Subject: Push cart for 300 mm wafer pods

We need a two-shelf hand cart to move closed wafer pods between tools and stores in our cleanrooms, one pod per shelf. We expect to take about 200 a year.

A full pod weighs 10 kg. Its shell is at most 426 mm wide, 355 deep and 344 high, with 189 of the depth behind the wafer centre. The base has the three V grooves of SEMI E57: two at 115 mm either side and 80 forward of the wafer centre, one 120 behind it. They guide a pod in from 10 mm off. A pod must sit in the same place every time. Operators have both hands full when they load, and the cart must stand still then.

Some days a shelf carries a 600 x 400 x 350 mm crate instead, up to 50 kg, with no more than 2 mm of sag. The changeover should need no tools. The crate must slide on level from one side, with raised edges on the other three.

Limits: 1,000 mm long and 750 mm wide with the wheels in any position, and 40 kg empty. The grip should be 850 to 1,050 mm above the floor and withstand 200 N. Starting two pods rolling should take less than 50 N. The cart must also move sideways up to a tool.

Resistance from shelf to our static-control floor must be under 1 gigaohm through the wheels alone. We want a second discharge path at hand for days when the treads are dirty, out of the way otherwise.

Everything is wiped with 70% isopropanol or pure water, so nothing may trap liquid or shed coating.

Any maker of cleanroom equipment should manage this: such firms cut, form, machine, weld and finish metal in house, and buy in castings, mouldings, rubber and running gear.

---

**What the loads come to**

Two pods make only 20 kg, so the crates size the structure. With 50 kg on each shelf and 33 kg of cart, the floor carries 133 kg, or 1,305 N. On an uneven floor two diagonal castors may take it all. With both crates pushed into one corner, 50 mm off centre, and the wheels' 25 mm trail at its worst, the nearer castor then carries about 750 N. A pod that lands crookedly can put its whole 98 N on one support, so I use 100 N there, downwards or sideways. The handle takes 200 N. As load cases I enter 600 N a shelf and 250 N on the handle, over 20% more than the brief asks.

**A frame that can be wiped and earthed**

Bolted aluminium profile is light and easy to alter, but its slots hold liquid and its anodising insulates. Painted steel chips. I choose welded 304 stainless, electropolished: one bare conductor that survives the wipes.

Posts and rails are 30 x 30 x 1.5 square tube. At 200 carts a year, sawn stock and a welding jig suit the volume. Every tube end is shut by a neighbour, a cap or a plug, or lies inside a sealed post, and every seam is continuous, so neither polishing acid nor cleaning fluid enters. All tapped holes in the frame are blind.

**Shelf size and spacing**

The crate sets the plan: 680 x 460 clear between the rails, inside a frame of 740 x 520. The mat tops are at 205 and 670 mm. The upper shelf's underside is at 640, which leaves 435 over the lower mat. A pod lifted over 40 mm pins needs 384 of that, so 51 remains.

The lower shelf is open along the near side, where pods and crates go in. The upper is open at the end away from the handle. Mats lie flush with the rails, so a crate slides on level. The lower end rims are 20 high; the upper near and handle-end rims are 30. The back rims are 40, because a seated pod's base is 27 over the mat and a lower rim would hardly overlap it.

**Holding a pod in one place**

A fenced flat shelf would be simpler, but a pod needs slack to go in and would then slide about. Three pins in the pod's own grooves locate it without slack. Their heads follow SEMI E57: 12 across and 13 above the pod's base.

From the shelf's middle, the front pair stands at (-207, -50) and (23, -50), and the rear pin at (-92, 150). The wafer centre is then at (-92, 30), with the pod's door towards the near side. The back of the shell is 230 - 30 - 189 = 11 mm from the back rim, just more than the 10 mm of lead-in. A third blue pin stands at (207, -50); it carries no pod and is over 70 mm clear of the shell.

Steel pins would last longer, but they discharge a pod abruptly and are hard on its grooves. I use static-dissipative acetal, turned in one chucking: head, cone, seat, spigot and M10 thread. The pins screw in finger-tight, which gives the changeover without tools. The rear ones are black and otherwise identical.

**A shelf without laps**

A folded tray laid over the rails would be stiff, but its laps trap liquid. The pan is a flat 2 mm laser-cut sheet, welded from above to the faces of the four rails. It also lies on the shoulders of four turned pin seats, which stand in two 30 x 15 tubes along the shelf. These bearers sit 11 mm below the pan, so a cloth and the polishing bath can pass between. An unfused root would hold liquid under the pan, so its seams are welded right through with argon behind them, inspected from below and remelted wherever they fall short. At the seats the melt must reach the shoulder's rim, 1.2 mm outside the pan's hole, or a lap stays open below.

I spread the crate's pressure, 490 N / (0.6 x 0.4 m) = 2,040 Pa, over the whole pan and count only its edges, taken as clamped. Sag is 0.0022 x 2,040 x 0.46⁴ / 141 N·m = 1.4 mm. A 1.5 mm sheet would give 3.4 mm on the same sum. The long rails add about 0.2 mm.

The seats are drilled, reamed and tapped after welding, through one jig plate, so weld distortion does not move the pins. The mats are two-layer ESD nitrile, die-cut. Laid loose, they would let liquid creep under, so the conductive back is bonded to the bare steel, out to every edge, with a conductive adhesive that withstands isopropanol. The same adhesive fills the 3 mm gutter between mat and rails level.

**Handle**

The handle is one 25 x 1.5 tube with four bends on a single 50 mm radius. Its legs lean 16 degrees, which carries the grip 59 mm out from the posts' centre line yet leaves it inside the pedals' reach. The top is at 939 mm. With the full 200 N on one leg, the stress at the cap is 200 x 227 / 614 mm³ = 74 MPa, against about 205 MPa at yield.

**Rolling, braking and earthing**

Two fixed castors would track straighter, but the cart must move sideways, so all four swivel. They are bought: 110 mm wheels with conductive treads, rated 90 kg (883 N) against the 750 N above. The two on the near side have total-lock pedals, meant to be worked by foot while the hands hold a pod. Each M12 stem screws into a solid plug in the post's foot.

If the front wheels are caught, a push of 115 N starts to tip the empty cart, so a tip stop stands ahead of them. It is a bow of the handle's tube, bent on the same radius and welded to the lower front rail between the castors' sweeps. It reaches 538 mm from the cart's middle and clears the floor by 25. That is more than the wheels can climb: even 200 N at the hubs lifts the front pair, which carries 162 N, over only 55 x (1 - cos 51°) = 20 mm. With the 520 N of a cart and two pods resting on it, the stress in its legs is 260 x 155 / 614 mm³ = 66 MPa.

The second path is a stainless chain bolted to a stud behind the near lower rail. Its ten free links, 260 mm, lay 77 mm on the floor from a stud 183 up. A chain that always dragged would shed particles, so it parks on two hooks.

**Order of assembly**

1. Weld the hooks and stud to their rail, and a plug and cap to each post.
2. Weld bearers, cross rails and seats flat on a table. Lay in the pan, set the long rails against it, weld it, then add the rims.
3. Jig both shelves, weld on the posts and the tip stop, and weld the handle last.
4. Dress the seams, machine the seats, leak-test and electropolish.
5. Fit castors and chain, bond the mats and fill their gutters, then screw in the pins.

**Check against the brief**

- Pod position: met in geometry, on both shelves. The 11 mm behind the pod leaves only 1 mm over the lead-in for weld distortion, so seating is to be tested on each frame.
- Crate: met for size, with 680 x 460 clear and 435 high. It slides on level, with three raised edges per shelf, and the pins come out by hand.
- 50 kg with 2 mm of sag: not shown. The estimate of about 1.6 mm takes the pan's edges as clamped; it has to be worked out with edges that give and the bearers counted, then tested.
- Length and width: met. The pedals sweep 98 mm from the stem, so the worst case is 990 long, over the tip stop, and about 670 wide.
- Mass: met as drawn, 33 kg. That leaves 7 kg for all that is still to be added.
- Grip height: met, 939 mm. Strength at 200 N: met in the tube at 74 MPa; the welds need a proof load.
- Starting push: about 520 N x 0.04 = 21 N with an assumed rolling coefficient, to be tested.
- Sideways movement: met, as all four castors swivel.
- Standing still while loading: not met yet, as a brake pedal can turn out of the foot's reach. It needs another brake, whose hold is then to be tested.
- Under 1 gigaohm: to be tested. The usual pin stock runs from 1 megaohm to 1 gigaohm, and its top end would leave no margin. The pins' stock is therefore ordered to at most 100 megaohm, which may cost more.
- Second discharge path: met by the chain.
- No trapped liquid: missed at the seats, the chain and the castors. The frame is closed and each one is leak-tested, and the mats are bonded down with their gutters filled. But liquid can creep round the pins' feet and into seats left open under a crate, so both need wiping out. It can also stay between the chain's links and nuts, and in the spanner holes on top of each castor. The pins, and flush hand plugs in the open seats, must seal against the mats; how they do so has still to be worked out. To the buyer: may chain and castors be dried by hand, or shall I price a solid strip and closed castors?
- No coating to shed: met, as the steel is bare.
- Any cleanroom maker: met, as the work is cutting, bending, turning, welding and polishing, with rubber and running gear bought in.

**Weak spots**

- The pan's edge welds are one-sided, so the clamped-edge sum flatters it. A harsher estimate has it yielding near a corner from about 570 N, above the crate's 490 N but below the 600 N load case. Before release it needs a thicker sheet or a further bearer, sized to hold the 600 N, and to keep the crate's sag within 2 mm, with edges that give. The first article then gets a load test.
- A pod starts to rock on its pins at about 60 / 172 = 0.35 g in the worst direction, taking its centre of mass at half height over the wafer centre. The lower end rims, 20 high, lie below a seated pod's base and catch it only once it has dropped off its pins. The cart is for level floors and gentle stops. Each shelf needs a hand-set hold-down for the pod and a bar across its open side, both worked out for a wheel stopped dead at a sill.
- Against blocked wheels the empty cart lifts its tail at about 324 N x 330 / 927 = 115 N, well before the handle is in danger. It tilts 7 degrees before the tip stop touches. With the centre of mass about 400 high, the stop is then 474 ahead of it and the grip 1,014 up, so the cart goes over at 324 x 474 / 1,014 = 151 N. A caught wheel could therefore still pitch it over, and with two crates aboard the stop might bend as it lands. The stop also lies at ankle height, 168 mm ahead of the upper shelf's open end, where feet and the legs of a table must keep clear of it. Nothing stops it the other ways: with wheels caught, the empty cart tips back towards the operator at the same 115 N, and sideways at 324 x 220 / 927 = 77 N. The guard against tipping must therefore be redesigned, with stops that serve every side, bear two crates and leave both shelves' open sides free to stand at. The brief sets no tipping load, but with its only crate on the upper shelf the cart must still be tried at a sill, forwards and sideways.
- The pedals turn with their forks, so the operator may have to reach for one. With both hands full that won't do: a brake that the foot finds at any fork angle, such as a pedal on the frame, is still to be designed.

The hold-downs, the bars and the seals at the seats are not yet in the model that follows. Its release waits for them and for the changes to pan, tip guard and brake; only the chain and castors hang on the buyer's answer.

design.py (build123d, millimetres) builds the pieces and their assembly, and ends with product, the parts list, where each made piece names the folder of its shop programs. Its other words: bodies: what moves as one, the first standing still; joins: how the copies of a body hold; joints: a tree, each at 0 in the pose drawn; stops: copies that meet at the end of a range; rolls: how it runs on the floor; order: each copy with the way it comes from, and how far; show: about six seconds of the product at work; along: threaded on before the wire is fixed; in_place: wound, tied or threaded where it sits; carries: the load of its use; yearly: how many are made in a year; spec: the ratings, loads, sizes and flows of such a product.

FILE: design.py
"""FOUP transport cart: a welded stainless frame with two rimmed shelves, on four swivel castors."""
from math import cos, radians

from build123d import *


# Frame
LENGTH = 740
WIDTH = 520
LOWER, UPPER = 205, 670  # tops of the rails and mats
TUBE, CORNER = 30, 2
WALL = 1.5  # of all tubes
BACK_RIM_H, END_RIM_H = 40, 20
BAY_L, BAY_W = LENGTH - 2 * TUBE, WIDTH - 2 * TUBE
POST_X, POST_Y = (LENGTH - TUBE) / 2, (WIDTH - TUBE) / 2
SHELVES, SIDES = (LOWER, UPPER), (-POST_Y, POST_Y)
POST_TOP, SHORT_TOP = UPPER + BACK_RIM_H, UPPER + TUBE  # over the caps; the short post is the near one under the handle
CAP_T = 4
FOOT_H, PLUG_D, PLUG_H = 15, 26.6, 40  # the foot plug's square foot, its spigot in the post, and its whole length
PLUG_CORE_D, PLUG_TAP_L, PLUG_DRILL_L, PLUG_SINK = 10.2, 28, 32, 13  # blind M12
PLAY = 0.15  # a side, in welded seams

# Handle
HANDLE_D, HANDLE_BEND, HANDLE_LEAN = 25, 50, 16
KINK_H, HANDLE_LEG = 20, 215  # the legs lean from so high over the short post; from there to the middle of the grip
SOCKET = 50  # the feet stand upright inside the posts
HANDLE_HOLE = HANDLE_D + 2 * PLAY

# Tip stop, a bow of the handle's tube ahead of the front castors. Its legs pass between the sweeps of the castors.
STOP_Y, STOP_STUB, STOP_REACH, STOP_CLEAR = 120, 40, 155, 25  # stub and reach are from the rail, the clearance from the floor
STOP_DROP = LOWER - TUBE / 2 - STOP_CLEAR - HANDLE_D / 2

# Shelves. The pan lies on the pin seats, which stand in two closed bearers; the bath and a wipe pass between pan and bearer.
SHEET, BEARER_H = 2, 15
PAN_L = BAY_L - 2 * PLAY
MAT_T, MAT_MARGIN, MAT_CORNER, MAT_HOLE = 2, 3, 3, 25.5
MAT_L, MAT_W = BAY_L - 2 * MAT_MARGIN, BAY_W - 2 * MAT_MARGIN
SEAT_D, SEAT_NECK, SEAT_H = 20, 17, TUBE - MAT_T
BEARER_HOLE, PAN_HOLE = 20.25, 17.6
SEAT_BORE, SEAT_BORE_L, SEAT_CORE_D, SEAT_TAP_L, SEAT_DRILL_L = 12, 4, 8.5, 19, 22  # blind M10 under a reamed mouth

# Pins, with the head of the SEMI E57 pod coupling; they screw in from above, finger-tight. The pod rests on the first two of
# the blue row, which are the E57 front pair, and on the black rear pin. The last of the row stands clear of the pod.
E57_PAIR, E57_FRONT, E57_REAR = 230, 80, 120
E57_PIN_D, E57_PIN_H, E57_CROWN_R, E57_BLEND_R = 12, 13, 15, 2
PIN_END, PIN_ROW = 207, -50
PIN_XS = (-PIN_END, E57_PAIR - PIN_END, PIN_END)
REAR_X, REAR_Y = E57_PAIR / 2 - PIN_END, PIN_ROW + E57_FRONT + E57_REAR  # the rear pin of the E57 triangle
SEATS = [*((x, PIN_ROW) for x in PIN_XS), (REAR_X, REAR_Y)]
PIN_H, PIN_FOOT_D, PIN_FOOT_H, PIN_CONE_D = 42, 25, 6, 21
POD_BASE = PIN_H - E57_PIN_H  # over the pan
SPIGOT_D, SPIGOT_L, RELIEF_D, RELIEF_L = 11.95, 3, 8, 2.65
SHANK_D, SHANK_PITCH, SHANK_L = 10, 1.5, 16  # M10
EDGE = 0.4  # chamfers

# Grounding chain, DIN 5685-C 3 x 26, bolted to a stud behind the near rail. It is parked on two hooks; let down, three links drag.
LINK_WIRE, LINK_PITCH, LINK_W, LINK_SLACK = 3, 26, 12, 0.5
LOOP = ((-90, 0), (-76, 65), (-44, -35), (-12, 55), (0, -20), (12, 55), (44, -35), (76, 65), (90, 0))  # each link's slope and twist
LINK_STEP = LINK_PITCH - LINK_SLACK
LOOP_X, LOOP_SPAN = -90, sum(LINK_STEP * cos(radians(slope)) for slope, _ in LOOP)
CHAIN_Z = 183  # of the two level links from the loop to the stud
LEVEL_X = (LOOP_SPAN + LINK_PITCH + LINK_WIRE) / 2  # middle of the first of them
HOOK_WIRE, HOOK_REACH, HOOK_R, HOOK_ANGLE, HOOK_TIP = 4, 13, 6, 45, 8
STUD_D, STUD_PITCH, STUD_L, STUD_FLANGE, STUD_NECK = 5, 0.8, 16, 6.5, 2  # ISO 13918 PT M5 x 16
STUD_X = LEVEL_X + LINK_STEP + (LINK_PITCH - STUD_D - LINK_SLACK) / 2
NUT_KEY, NUT_H, NUT_FLANGE = 8, 5, 11.8  # DIN 6923 M5
CHAIN_Y = STUD_NECK + NUT_H + LINK_WIRE / 2  # from the rail

# Castors, bought; races, bearings and the brake's leaf are inside the unit
# Their origin is on the floor under the stem, and the wheel trails toward +x.
CASTOR_H, TRAIL = 145, 25
WHEEL_R, TYRE_T = 55, 14
WHEEL_W, HUB_D, HUB_L, AXLE_D = 32, 28, 38, 8
HEAD_D, HEAD_H, RACE_D, HEAD_HOLES = 80, 12, 62, 50
STEM_D, STEM_PITCH, STEM_L = 12, 1.75, 25  # M12 x 25
CROWN_R, CROWN_T, FORK_TOP, FORK_T, FORK_TIP_R = 38, 4, 126, 3, 13
FORK_W, FORK_BACK = HUB_L + 2 * FORK_T, TRAIL + FORK_TIP_R
AXLE, PIVOT, RIVET = Vector(TRAIL, WHEEL_R), Vector(50, 111), Vector(27, 111)
RIVET_D, TONGUE_W, STRAP_L = 5, 16, 20
PEDAL_REACH, PEDAL_TOP, PEDAL_TREAD, PEDAL_SOLE = 95, 124, 117, 104
PEDAL_SWING, SHOE_R, SHOE_ANGLE = 20, 4, 48
RUN = 0.2  # running clearance inside a castor

POST_FOOT = CASTOR_H + FOOT_H
POST_L, SHORT_POST_L = POST_TOP - CAP_T - POST_FOOT, SHORT_TOP - CAP_T - POST_FOOT
UP = (Align.CENTER, Align.CENTER, Align.MIN)
DOWN = (Align.CENTER, Align.CENTER, Align.MAX)


def box_tube(plane, length, height=TUBE):
    with BuildPart() as tube:
        with BuildSketch(plane):
            RectangleRounded(TUBE, height, CORNER)
            RectangleRounded(TUBE - 2 * WALL, height - 2 * WALL, CORNER - WALL, mode=Mode.SUBTRACT)
        extrude(amount=length)
    return tube.part


def make_post():
    return box_tube(Plane.XY, POST_L)


def make_short_post():
    return box_tube(Plane.XY, SHORT_POST_L)


def make_long_rail():
    return box_tube(Plane.YZ.offset(-BAY_L / 2), BAY_L)


def make_cross_rail():
    return box_tube(Plane.YZ.offset(-BAY_W / 2), BAY_W)


def make_back_rim():
    return box_tube(Plane.YZ.offset(-BAY_L / 2), BAY_L, BACK_RIM_H)


def make_end_rim():
    return box_tube(Plane.YZ.offset(-BAY_W / 2), BAY_W, END_RIM_H)


def bearer(seat_xs):
    with BuildPart() as tube:
        add(box_tube(Plane.YZ.offset(-BAY_L / 2), BAY_L, BEARER_H))
        with Locations(*((x, 0) for x in seat_xs)):
            Hole(BEARER_HOLE / 2)
    return tube.part


def make_pin_bearer():
    return bearer(PIN_XS)


def make_back_bearer():
    return bearer([REAR_X])


def make_post_cap():
    with BuildPart() as cap:
        with BuildSketch():
            RectangleRounded(TUBE, TUBE, CORNER)
        extrude(amount=CAP_T)
    return cap.part


def make_handle_cap():
    with BuildPart() as cap:
        add(make_post_cap())
        Hole(HANDLE_HOLE / 2)
    return cap.part


def make_foot_plug():
    """Shuts the post and takes the castor's stem. Its seam is at the shoulder, away from the turned face that the castor bears on."""
    with BuildPart() as plug:
        with BuildSketch():
            RectangleRounded(TUBE, TUBE, CORNER)
        extrude(amount=FOOT_H)
        Cylinder(PLUG_D / 2, PLUG_H, align=UP)
        chamfer(plug.edges().sort_by(Axis.Z)[-1], 2 * EDGE)
        with Locations(Rot(X=180)):
            CounterSinkHole(STEM_D / 2, PLUG_SINK / 2, PLUG_TAP_L, counter_sink_angle=90)  # M12
        Cylinder(PLUG_CORE_D / 2, PLUG_DRILL_L, align=UP, mode=Mode.SUBTRACT)
    return plug.part


def make_handle():
    lean = Vector(0, 0, HANDLE_LEG).rotate(Axis.Y, HANDLE_LEAN)
    near, far = ([Vector(0, y, -SOCKET), Vector(0, y, KINK_H), Vector(0, y, KINK_H) + lean] for y in SIDES)
    with BuildPart() as handle:
        with BuildLine():
            FilletPolyline(*near, *reversed(far), radius=HANDLE_BEND)
        with BuildSketch(Plane(near[0])):
            Circle(HANDLE_D / 2)
            Circle(HANDLE_D / 2 - WALL, mode=Mode.SUBTRACT)
        sweep()
    return handle.part


def make_tip_stop():
    near, far = ([Vector(0, y, 0), Vector(-STOP_STUB, y, 0), Vector(-STOP_REACH, y, -STOP_DROP)] for y in (-STOP_Y, STOP_Y))
    with BuildPart() as stop:
        with BuildLine():
            FilletPolyline(*near, *reversed(far), radius=HANDLE_BEND)
        with BuildSketch(Plane(near[0], z_dir=(-1, 0, 0))):
            Circle(HANDLE_D / 2)
            Circle(HANDLE_D / 2 - WALL, mode=Mode.SUBTRACT)
        sweep()
    return stop.part


def make_pan():
    with BuildPart() as pan:
        Box(PAN_L, BAY_W, SHEET, align=DOWN)
        with Locations(*SEATS):
            Hole(PAN_HOLE / 2)
    return pan.part


def make_pin_seat():
    """Goes through the bearer; its neck ends flush in the pan."""
    with BuildPart() as seat:
        Cylinder(SEAT_NECK / 2, SHEET, align=DOWN)
        with Locations((0, 0, -SHEET)):
            Cylinder(SEAT_D / 2, SEAT_H - SHEET, align=DOWN)
        for d, depth in ((SEAT_BORE, SEAT_BORE_L), (SHANK_D, SEAT_TAP_L), (SEAT_CORE_D, SEAT_DRILL_L)):
            Cylinder(d / 2, depth, align=DOWN, mode=Mode.SUBTRACT)
    return seat.part


def make_mat():
    with BuildPart() as mat:
        with BuildSketch():
            RectangleRounded(MAT_L, MAT_W, MAT_CORNER)
            with Locations(*SEATS):
                Circle(MAT_HOLE / 2, mode=Mode.SUBTRACT)
        extrude(amount=MAT_T)
    return mat.part


def shank():
    """Spigot, relief and thread, under a pin."""
    with BuildPart() as stub:
        Cylinder(SPIGOT_D / 2, SPIGOT_L, align=DOWN)
        chamfer(stub.edges().sort_by(Axis.Z)[0], EDGE)
        Cylinder(RELIEF_D / 2, SHANK_L, align=DOWN)
        with Locations((0, 0, -SHANK_L)):
            Cylinder(SHANK_D / 2, SHANK_L - SPIGOT_L - RELIEF_L, align=UP)
        chamfer(stub.edges().sort_by(Axis.Z)[0], (SHANK_D - RELIEF_D) / 2)
    return stub.part


def pin_head():
    """Half the section of a SEMI E57 pin, standing on the plane of the pod's base."""
    with BuildSketch() as head:
        Rectangle(E57_PIN_D / 2, 2 * E57_PIN_H, align=Align.MIN)
        for centre in ((0, E57_PIN_H - E57_CROWN_R), (-E57_PIN_D / 2, 0)):  # crown, shoulder
            with Locations(centre):
                Circle(E57_CROWN_R, mode=Mode.INTERSECT)
        fillet(head.vertices().filter_by(lambda v: min(v.X, v.Y) > EDGE), E57_BLEND_R)
    return Pos(Y=POD_BASE) * head.sketch


def make_locating_pin():
    head = pin_head()
    with BuildPart() as pin:
        with BuildSketch(Plane.XZ):
            Polygon((0, POD_BASE), (0, 0), (PIN_FOOT_D / 2, 0), (PIN_FOOT_D / 2, PIN_FOOT_H - EDGE), (PIN_FOOT_D / 2 - EDGE, PIN_FOOT_H),
                    (PIN_CONE_D / 2, PIN_FOOT_H), (E57_PIN_D / 2, POD_BASE), align=None)
            add(head)
        revolve()
        add(shank())
    return pin.part


def make_chain_hook():
    with BuildPart() as hook:
        with BuildLine(Plane.YZ):
            Line((0, 0), (HOOK_REACH, 0))
            bend = JernArc((HOOK_REACH, 0), (1, 0), HOOK_R, HOOK_ANGLE)
            PolarLine(bend @ 1, HOOK_TIP, HOOK_ANGLE)
        with BuildSketch(Plane.XZ):
            Circle(HOOK_WIRE / 2)
        sweep()
    return hook.part


def make_chain():
    """The loop hangs from one hook by its first link; the first level link lies over the other hook."""
    path = SlotOverall(LINK_PITCH + LINK_WIRE, LINK_W - LINK_WIRE).wire()
    with BuildPart() as link:
        with BuildSketch(Plane(path @ 0, z_dir=path % 0)):
            Circle(LINK_WIRE / 2)
        sweep(path=path)
    places, joint = [Pos(X=LEVEL_X), Pos(X=LEVEL_X + LINK_STEP) * Rot(X=90)], Vector(-LOOP_SPAN / 2, 0, (HOOK_WIRE - LINK_SLACK) / 2)
    for slope, twist in LOOP:
        step = Vector(LINK_STEP, 0, 0).rotate(Axis.Y, -slope)
        places.append(Pos(joint + step / 2) * Rot(Y=-slope) * Rot(X=90 + twist))
        joint += step
    return Part([place * link.part.solid() for place in places])


def make_earth_stud():
    with BuildPart() as stud:
        Cylinder(STUD_FLANGE / 2, STUD_NECK / 2, align=UP)
        Cylinder(STUD_D / 2, STUD_L, align=UP)
        chamfer(stud.edges().sort_by(Axis.Z)[-1], EDGE)
    return stud.part


def make_flange_nut():
    with BuildPart() as nut:
        with BuildSketch():
            RegularPolygon(NUT_KEY / 2, 6, major_radius=False)
        extrude(amount=NUT_H)
        Cylinder(NUT_FLANGE / 2, 1, align=UP)
        Hole(STUD_D / 2)
    return nut.part


def make_castor_head():
    with BuildPart() as head:
        with Locations((0, 0, CASTOR_H)):
            Cylinder(HEAD_D / 2, HEAD_H, align=DOWN)
            fillet(head.edges().sort_by(Axis.Z)[-1], 9)
            fillet(head.edges().sort_by(Axis.Z)[0], 2)
            Cylinder(RACE_D / 2, CASTOR_H - FORK_TOP - CROWN_T - RUN, align=DOWN)
            Cylinder(STEM_D / 2, CASTOR_H - FORK_TOP + FORK_T + RUN, align=DOWN)  # king pin
            with GridLocations(HEAD_HOLES, 0, 2, 1):
                Hole(3, 4)  # for the pin spanner
            Cylinder(STEM_D / 2, STEM_L, align=UP)
            chamfer(head.edges().sort_by(Axis.Z)[-1], 1)
        with Locations((0, 0, FORK_TOP - FORK_T - RUN)):
            Cylinder(STEM_D * 0.75, 2, align=DOWN)  # its riveted end
    return head.part


def make_castor_fork(brake):
    with BuildPart() as fork:
        with Locations((0, 0, FORK_TOP)):
            Cone(FORK_W / 2, CROWN_R, 24, align=DOWN)  # drawn nose
            Box(2 * CROWN_R, FORK_W, FORK_TOP, align=DOWN, mode=Mode.INTERSECT)
        with BuildSketch(Plane.XZ):  # legs
            with Locations((FORK_BACK, FORK_TOP)):
                Rectangle(FORK_BACK + 30, 1, align=Align.MAX)
            with Locations(AXLE):
                Circle(FORK_TIP_R)
            make_hull()
        extrude(amount=FORK_W / 2, both=True)
        with BuildSketch(Plane.XZ):  # room for the wheel
            with Locations((-TRAIL / 2, FORK_TOP - FORK_T)):
                Rectangle(2 * WHEEL_R, FORK_TOP, align=(Align.MIN, Align.MAX))
            with Locations(AXLE):
                Circle(WHEEL_R + 8)
        extrude(amount=HUB_L / 2, both=True, mode=Mode.SUBTRACT)
        with Locations((0, 0, FORK_TOP)):
            Cylinder(CROWN_R, CROWN_T, align=UP)
        fillet(fork.edges().sort_by(Axis.Z)[-1], 2)
        Cylinder(STEM_D / 2 + RUN / 2, CASTOR_H, align=UP, mode=Mode.SUBTRACT)
        with Locations(Plane.XZ * Pos(AXLE)):
            Cylinder(AXLE_D / 2, FORK_W)
        for side in (Plane.XZ.offset(FORK_W / 2), Plane.XZ.offset(-FORK_W / 2 - 1.5)):  # washers, rivet heads
            with BuildSketch(side):
                with Locations(AXLE):
                    Circle(AXLE_D)
                with Locations(RIVET):
                    Circle(RIVET_D * 0.7)
            extrude(amount=1.5)
        for side in (Plane.XZ.offset(FORK_W / 2 + 1.5), Plane.XZ.offset(-FORK_W / 2 - 6.5)):  # axle bolt's head and nut
            with BuildSketch(side), Locations(AXLE):
                RegularPolygon(AXLE_D * 0.85, 6)
            extrude(amount=5)
        if brake:
            with BuildSketch(Plane.XZ):  # tongue that carries the pedal
                with Locations((TRAIL, FORK_TOP - FORK_T - 1), PIVOT):
                    Circle(RIVET_D * 0.9)
                make_hull()
            extrude(amount=TONGUE_W / 2, both=True)
            with Locations((FORK_BACK, 0, FORK_TOP)):  # the swivel lock's strap, over the legs
                Box(STRAP_L, FORK_W + 2, FORK_T, align=(Align.MAX, Align.CENTER, Align.MAX))
            with Locations(Plane.XZ * Pos(PIVOT)):
                Cylinder(RIVET_D / 2, FORK_W + 2 * RUN)
                with Locations((0, 0, FORK_W / 2 + RUN + 0.5), (0, 0, -FORK_W / 2 - RUN - 0.5)):
                    Cylinder(RIVET_D * 0.7, 1)
    return fork.part


def make_castor_wheel():
    with BuildPart() as wheel:
        with Locations(Plane.XZ * Pos(AXLE)):
            Cylinder(WHEEL_R, WHEEL_W)
            fillet(wheel.edges().filter_by(GeomType.CIRCLE), WHEEL_W / 4)
            Cylinder(WHEEL_R - TYRE_T, WHEEL_W, mode=Mode.SUBTRACT)
            Cylinder(WHEEL_R - TYRE_T, WHEEL_W - 4)  # rim
            Cylinder(WHEEL_R - TYRE_T - 4, WHEEL_W, mode=Mode.SUBTRACT)
            Cylinder(WHEEL_R - TYRE_T - 4, WHEEL_W / 2)  # web
            Cylinder(HUB_D / 2, HUB_L - 2 * RUN)
            Cylinder((AXLE_D + RUN) / 2, HUB_L, mode=Mode.SUBTRACT)
    return wheel.part


def make_castor_pedal():
    pressed = AXLE + Vector(WHEEL_R + SHOE_R, 0).rotate(Axis.Z, SHOE_ANGLE)  # the shoe, on the tread
    with BuildPart() as pedal:
        with BuildSketch(Plane.XZ) as side:
            Polygon((FORK_BACK, PIVOT.Y), (PIVOT.X, PEDAL_SOLE), (PEDAL_REACH, PEDAL_SOLE), (PEDAL_REACH, PIVOT.Y), (PEDAL_REACH - 5, PEDAL_TOP),
                    (PEDAL_REACH - 14, PEDAL_TREAD), (PIVOT.X + 13, PEDAL_TREAD), (PIVOT.X + 9, PEDAL_TOP), (FORK_BACK, PEDAL_TOP), align=None)
            fillet(side.vertices().filter_by(lambda v: v.X > PIVOT.X), 3)
            with Locations(PIVOT):
                Circle(10)
                Circle((RIVET_D + RUN) / 2, mode=Mode.SUBTRACT)
            with Locations((PIVOT.X + 22, PEDAL_TREAD)), GridLocations(5, 0, 3, 1):
                Circle(1)  # ribs
        extrude(amount=FORK_W / 2, both=True)
        with Locations(Plane.XZ * Pos(AXLE)):
            Cylinder(WHEEL_R + SHOE_R, WHEEL_W + 2, mode=Mode.SUBTRACT)
        with Locations((PIVOT.X + RIVET_D, 0, PEDAL_TOP - 1.5)):
            Box(PIVOT.X, TONGUE_W + 2 * RUN, PEDAL_TOP, align=(Align.MAX, Align.CENTER, Align.MAX), mode=Mode.SUBTRACT)
        with Locations(Plane.XZ * Pos(PIVOT + (pressed - PIVOT).rotate(Axis.Z, PEDAL_SWING))):
            Cylinder(SHOE_R, WHEEL_W)
    return pedal.part


CORNERS = [(x, y) for y in SIDES for x in (-POST_X, POST_X)]  # the near two have the brakes
CASTORS = [Location((x, y, 0), (0, 0, 180 if x * y > 0 else 0)) for x, y in CORNERS]  # the near ones trail outward, the far ones inward
ON_SEATS = [[Pos(x, y, z - MAT_T) for x, y in SEATS] for z in SHELVES]
BEHIND_RAIL = Pos(LOOP_X, -BAY_W / 2, CHAIN_Z)
ON_STUD = BEHIND_RAIL * Pos(X=STUD_X) * Rot(X=-90)

if __name__ == "__main__":
    post, post_cap, handle_cap, plug = make_post(), make_post_cap(), make_handle_cap(), make_foot_plug()
    long_rail, cross_rail, back_rim, end_rim = make_long_rail(), make_cross_rail(), make_back_rim(), make_end_rim()
    pan, pin_bearer, back_bearer, seat = make_pan(), make_pin_bearer(), make_back_bearer(), make_pin_seat()
    mat, pin, hook, nut = make_mat(), make_locating_pin(), make_chain_hook(), make_flange_nut()
    head, wheel, pedal = make_castor_head(), make_castor_wheel(), make_castor_pedal()
    brake_fork, plain_fork = make_castor_fork(brake=True), make_castor_fork(brake=False)
    assembly = Compound(children=[
        *[Pos(x, y, POST_FOOT) * post for x, y in (CORNERS[0], *CORNERS[2:])],  # Post
        Pos(POST_X, -POST_Y, POST_FOOT) * make_short_post(),  # Short post-1
        *[Pos(-POST_X, y, POST_TOP - CAP_T) * post_cap for y in SIDES],  # Post cap
        *[Pos(POST_X, y, top - CAP_T) * handle_cap for y, top in zip(SIDES, (SHORT_TOP, POST_TOP))],  # Handle cap
        *[Pos(x, y, CASTOR_H) * plug for x, y in CORNERS],  # Foot plug
        *[Pos(0, y, z - TUBE / 2) * long_rail for z in SHELVES for y in SIDES],  # Long rail
        *[Pos(x, 0, z - TUBE / 2) * Rot(Z=90) * cross_rail for z in SHELVES for x in (-POST_X, POST_X)],  # Cross rail
        Pos(0, -POST_Y, UPPER + TUBE / 2) * long_rail,  # Long rail-5
        Pos(POST_X, 0, UPPER + TUBE / 2) * Rot(Z=90) * cross_rail,  # Cross rail-5
        *[Pos(0, POST_Y, z + BACK_RIM_H / 2) * back_rim for z in SHELVES],  # Back rim
        *[Pos(x, 0, LOWER + END_RIM_H / 2) * Rot(Z=90) * end_rim for x in (-POST_X, POST_X)],  # End rim
        Pos(POST_X, 0, SHORT_TOP) * make_handle(),  # Handle-1
        Pos(-LENGTH / 2, 0, LOWER - TUBE / 2) * make_tip_stop(),  # Tip stop-1
        *[Pos(0, 0, z - MAT_T) * pan for z in SHELVES],  # Pan
        *[Pos(0, PIN_ROW, z - TUBE + BEARER_H / 2) * pin_bearer for z in SHELVES],  # Pin bearer
        *[Pos(0, REAR_Y, z - TUBE + BEARER_H / 2) * back_bearer for z in SHELVES],  # Back bearer
        *[at * seat for shelf in ON_SEATS for at in shelf],  # Pin seat
        *[Pos(0, 0, z - MAT_T) * mat for z in SHELVES],  # Mat
        *[at * pin for shelf in ON_SEATS for at in shelf[:3]],  # Locating pin
        *[shelf[3] * pin for shelf in ON_SEATS],  # Rear pin
        BEHIND_RAIL * Pos(X=-LOOP_SPAN / 2) * hook,  # Chain hook-1
        BEHIND_RAIL * Pos(LEVEL_X - HOOK_WIRE, 0, -(LINK_WIRE + HOOK_WIRE) / 2) * hook,  # Chain hook-2
        BEHIND_RAIL * Pos(Y=CHAIN_Y) * make_chain(),  # Grounding chain-1
        ON_STUD * make_earth_stud(),  # Earth stud-1
        *[ON_STUD * Pos(Z=CHAIN_Y) * Rot(X=turn) * Pos(Z=LINK_WIRE / 2) * nut for turn in (180, 0)],  # Flange nut
        *[at * head for at in CASTORS[:2]],  # Brake castor head
        *[at * brake_fork for at in CASTORS[:2]],  # Brake castor fork
        *[at * wheel for at in CASTORS[:2]],  # Brake castor wheel
        *[at * pedal for at in CASTORS[:2]],  # Brake castor pedal
        *[at * head for at in CASTORS[2:]],  # Castor head
        *[at * plain_fork for at in CASTORS[2:]],  # Castor fork
        *[at * wheel for at in CASTORS[2:]],  # Castor wheel
    ])


def copies(name, *numbers):
    return [f"{name}-{n}" for n in numbers]


def put(names, way, travel):
    return {"put": names, "from": way, "travel": travel}


STEEL = "stainless steel 304"
ABOVE, BELOW = [0, 0, 1], [0, 0, -1]
WELDED = ["Post", "Short post", "Post cap", "Handle cap", "Foot plug", "Long rail", "Cross rail", "Back rim", "End rim", "Handle",
          "Tip stop", "Pan", "Pin bearer", "Back bearer", "Pin seat", "Chain hook"]
POSTS, CAPS = ["Post-1", "Short post-1", "Post-2", "Post-3"], ["Post cap-1", "Handle cap-1", "Post cap-2", "Handle cap-2"]  # as CORNERS
UNITS = [("Brake castor", 1), ("Brake castor", 2), ("Castor", 1), ("Castor", 2)]  # as CORNERS
PLAIN = "stainless swivel castor 110 x 32, conductive tread, sealed bearings, stem M12 x 25 with locking patch, 90 kg"
BRAKED = PLAIN + ", total-lock brake"
STEM = {"male": True, "d": STEM_D, "pitch": STEM_PITCH, "from": [0, 0, CASTOR_H], "to": [0, 0, CASTOR_H + STEM_L]}
SHANK = {"male": True, "d": SHANK_D, "pitch": SHANK_PITCH, "from": [0, 0, -SPIGOT_L - RELIEF_L], "to": [0, 0, -SHANK_L]}
ESD_ACETAL = {"material": "acetal (POM)", "grade": "static-dissipative POM-C, 1e6 to 1e8 ohm from tip to frame"}
ESD_MAT = {"material": "rubber NBR", "grade": "two-layer ESD mat: top 1e6 to 1e8 ohm, conductive back under 1e5 ohm, bonded to the bare pan with conductive adhesive"}

pieces = {name: {"folder": name.lower().replace(" ", "_"), "material": STEEL, "finish": "stainless steel"} for name in WELDED}
pieces["Pin seat"]["threads"] = [SHANK | {"male": False, "from": [0, 0, -SEAT_BORE_L], "to": [0, 0, -SEAT_TAP_L]}]
pieces |= {
    "Mat": {"folder": "mat", **ESD_MAT, "finish": "#303032 rubber"},
    "Locating pin": {"folder": "locating_pin", **ESD_ACETAL, "finish": "#0a6fd0 plastic", "threads": [SHANK]},
    "Rear pin": {"folder": "locating_pin", **ESD_ACETAL, "finish": "#303032 plastic", "threads": [SHANK]},
    "Earth stud": {"bought": "weld stud M5 x 16, ISO 13918 PT, stainless A2", "material": STEEL, "finish": "stainless steel", "grams": 2.1,
                   "threads": [{"male": True, "d": STUD_D, "pitch": STUD_PITCH, "from": [0, 0, STUD_NECK], "to": [0, 0, STUD_L]}]},
    "Flange nut": {"bought": "serrated flange nut M5, DIN 6923, stainless A2", "material": STEEL, "finish": "stainless steel", "grams": 2.1,
                   "threads": [{"male": False, "d": STUD_D, "pitch": STUD_PITCH, "from": [0, 0, 0], "to": [0, 0, NUT_H]}]},
    "Grounding chain": {"bought": "link chain DIN5685-C 3 x 26, 11 links, stainless", "material": STEEL, "finish": "stainless steel", "grams": 42},
    "Brake castor pedal": {"bought": BRAKED, "material": "PA6", "finish": "black plastic", "grams": 35},
}
for unit, sold_as in (("Brake castor", BRAKED), ("Castor", PLAIN)):
    pieces[f"{unit} head"] = {"bought": sold_as, "material": STEEL, "finish": "stainless steel", "grams": 170, "threads": [STEM]}
    pieces[f"{unit} fork"] = {"bought": sold_as, "material": STEEL, "finish": "stainless steel", "grams": 330}
    pieces[f"{unit} wheel"] = {"bought": sold_as, "material": "rubber", "finish": "#2c2d30 rubber", "grams": 260}

# TIG seams, continuous all round, and dressed flush on caps, feet and pans; the pans' go right through; the stud is shot on. Each tube's last seam is shut
# when it has cooled, and all are tried for leaks: no hollow or lap is open to the polishing bath.
welds = [(post, end) for n, (post, cap) in enumerate(zip(POSTS, CAPS), 1) for end in (f"Foot plug-{n}", cap)]
near, far, nose, tail = POSTS[:2], POSTS[2:], POSTS[::2], POSTS[1::2]
for posts, tubes in ((near, copies("Long rail", 1, 3, 5)), (far, copies("Long rail", 2, 4) + copies("Back rim", 1, 2)),
                     (nose, copies("Cross rail", 1, 3) + ["End rim-1"]), (tail, copies("Cross rail", 2, 4, 5) + ["End rim-2"])):
    welds += [(tube, post) for tube in tubes for post in posts]
welds += [("Long rail-5", "Long rail-3"), ("Cross rail-5", "Cross rail-4"), ("Back rim-1", "Long rail-2"), ("Back rim-2", "Long rail-4"),
          ("End rim-1", "Cross rail-1"), ("End rim-2", "Cross rail-2"), ("Back rim-2", "Post cap-2"), ("Back rim-2", "Handle cap-2"),
          ("Long rail-5", "Handle cap-1"), ("Cross rail-5", "Handle cap-1")]
ON_RAIL = [*copies("Chain hook", 1, 2), "Earth stud-1"]
welds += [(copy, "Long rail-1") for copy in ON_RAIL] + [("Tip stop-1", "Cross rail-1")]
for n in (1, 2):
    long_rails, cross_rails = copies("Long rail", 2 * n - 1, 2 * n), copies("Cross rail", 2 * n - 1, 2 * n)
    seats, bearers = copies("Pin seat", *range(4 * n - 3, 4 * n + 1)), [f"Pin bearer-{n}", f"Back bearer-{n}"]
    welds += [(f"Handle cap-{n}", "Handle-1"), *((f"Pan-{n}", other) for other in long_rails + cross_rails + seats)]
    welds += [*((tube, rail) for tube in bearers for rail in cross_rails), *((seat, bearers[0]) for seat in seats[:3]), (seats[3], bearers[1])]

bodies, joints, stops, castor_steps = {"frame": POSTS}, [], [], []
for i, ((unit, n), at) in enumerate(zip(UNITS, CASTORS), 1):
    members = [f"{unit} {part}-{n}" for part in ("head", "fork", "wheel")]
    across = (at * Pos(Y=1)).position - at.position
    bodies |= {f"fork {i}": [members[1]], f"wheel {i}": [members[2]]}
    joints += [{"name": f"swivel {i}", "type": "hinge", "on": "frame", "moves": f"fork {i}", "at": (at * Pos(Z=FORK_TOP)).position, "axis": ABOVE},
               {"name": f"wheel {i}", "type": "hinge", "on": f"fork {i}", "moves": f"wheel {i}", "at": (at * Pos(AXLE.X, 0, AXLE.Y)).position, "axis": across}]
    if unit == "Brake castor":  # an over-centre leaf inside the unit holds the pedal on and off
        members.append(f"{unit} pedal-{n}")
        bodies[f"pedal {i}"] = [members[3]]
        joints.append({"name": f"brake {i}", "type": "hinge", "on": f"fork {i}", "moves": f"pedal {i}", "at": (at * Pos(PIVOT.X, 0, PIVOT.Y)).position,
                       "axis": across, "range": [0, PEDAL_SWING], "holds_by": [members[3], members[1]]})
        stops += [{"joint": f"brake {i}", "at": 0, "between": [members[3], members[1]]},
                  {"joint": f"brake {i}", "at": PEDAL_SWING, "between": [members[3], members[2]]}]
    castor_steps.append(put(members, BELOW, 40))


def shelf_steps(n, near_rail, rims):
    """Cross rails, bearers and seats lie flush on the table and are welded first; the pan drops onto the seats' shoulders."""
    return [{"put": [f"Pin bearer-{n}", f"Back bearer-{n}"]},
            put([f"Cross rail-{2 * n - 1}"], [-1, 0, 0], 40), put([f"Cross rail-{2 * n}"], [1, 0, 0], 40),
            put(copies("Pin seat", *range(4 * n - 3, 4 * n + 1)), ABOVE, 40), put([f"Pan-{n}"], ABOVE, 20),
            put([near_rail], [0, -1, 0], 40), put([f"Long rail-{2 * n}"], [0, 1, 0], 40), *(put([rim], ABOVE, 50) for rim in rims)]


product = {
    "name": "FOUP transport cart",
    "yearly": 200,
    "pieces": pieces,
    "bodies": bodies,
    "joins": [*([a, b, "weld"] for a, b in welds), *([f"Mat-{n}", f"Pan-{n}", "rests"] for n in (1, 2))],  # the mats are bonded as well
    "joints": joints,
    "stops": stops,
    "rolls": {"along": [1, 0, 0], "wheels": [[f"wheel {i}", f"{unit} wheel-{n}"] for i, (unit, n) in enumerate(UNITS, 1)]},
    "order": [
        {"group": "chain rail", "steps": [{"put": ["Long rail-1"]}, put(ON_RAIL, [0, 1, 0], 30)]},
        {"group": "shelf 1", "steps": shelf_steps(1, "@chain rail", ["Back rim-1", "End rim-1", "End rim-2"])},
        {"group": "shelf 2", "steps": shelf_steps(2, "Long rail-3", ["Back rim-2", "Long rail-5", "Cross rail-5"])},
        *({"group": f"leg {n}", "steps": [{"put": [post]}, put([f"Foot plug-{n}"], BELOW, PLUG_H), put([cap], ABOVE, 20)]}
          for n, (post, cap) in enumerate(zip(POSTS, CAPS), 1)),
        {"put": ["@shelf 1", "@shelf 2"]},  # into the jig
        *(put([f"@leg {n}"], [round(x / POST_X), round(y / POST_Y), 0], 50) for n, (x, y) in enumerate(CORNERS, 1)),
        put(["Tip stop-1"], [-1, 0, 0], 40),
        put(["Handle-1"], ABOVE, SOCKET + 30),  # the last weld; seats are then drilled, and the frame is polished
        *castor_steps,
        put(["Flange nut-1"], [0, 1, 0], 30),
        {"put": ["Grounding chain-1"], "in_place": "threaded"},  # onto the stud, and over the hooks
        put(["Flange nut-2"], [0, 1, 0], 30),
        {"put": ["Mat-1"], "path": [[0, 0, 60], [0, -WIDTH, 0]]},
        put(["Mat-2"], ABOVE, 300),
        put(copies("Locating pin", *range(1, 7)) + copies("Rear pin", 1, 2), ABOVE, 60),
    ],
    "show": [
        {"move": {"roll": -400}, "seconds": 2.4},
        {"move": {"swivel 1": 90, "swivel 2": -90, "swivel 3": -90, "swivel 4": 90}, "seconds": 1.6},
        {"move": {"brake 1": PEDAL_SWING, "brake 2": PEDAL_SWING}, "seconds": 1},
        {"move": {"brake 1": 0, "brake 2": 0}, "seconds": 1},
    ],
    "carries": [{"on": [f"Mat-{n}"], "newtons": 600} for n in (1, 2)],
    "spec": {
        "size": [988, 570, 940], "grams": 33000, "wafer": 300, "range_c": [18, 25], "watts": 0,
        # One SEMI E57 pod place on each pan, about the wafers' axis; the pod's door faces the near side.
        "mates": [*([f"Pan-{n}", "load port", [REAR_X, PIN_ROW + E57_FRONT, z - MAT_T + POD_BASE], ABOVE] for n, z in enumerate(SHELVES, 1)),
                  ["Foot plug-1", "M12"]],
        "loads": [{"on": "Handle-1", "newtons": 250, "way": [-1, 0, 0]}, {"on": "Locating pin-4", "newtons": 100, "way": BELOW}],
    },
}
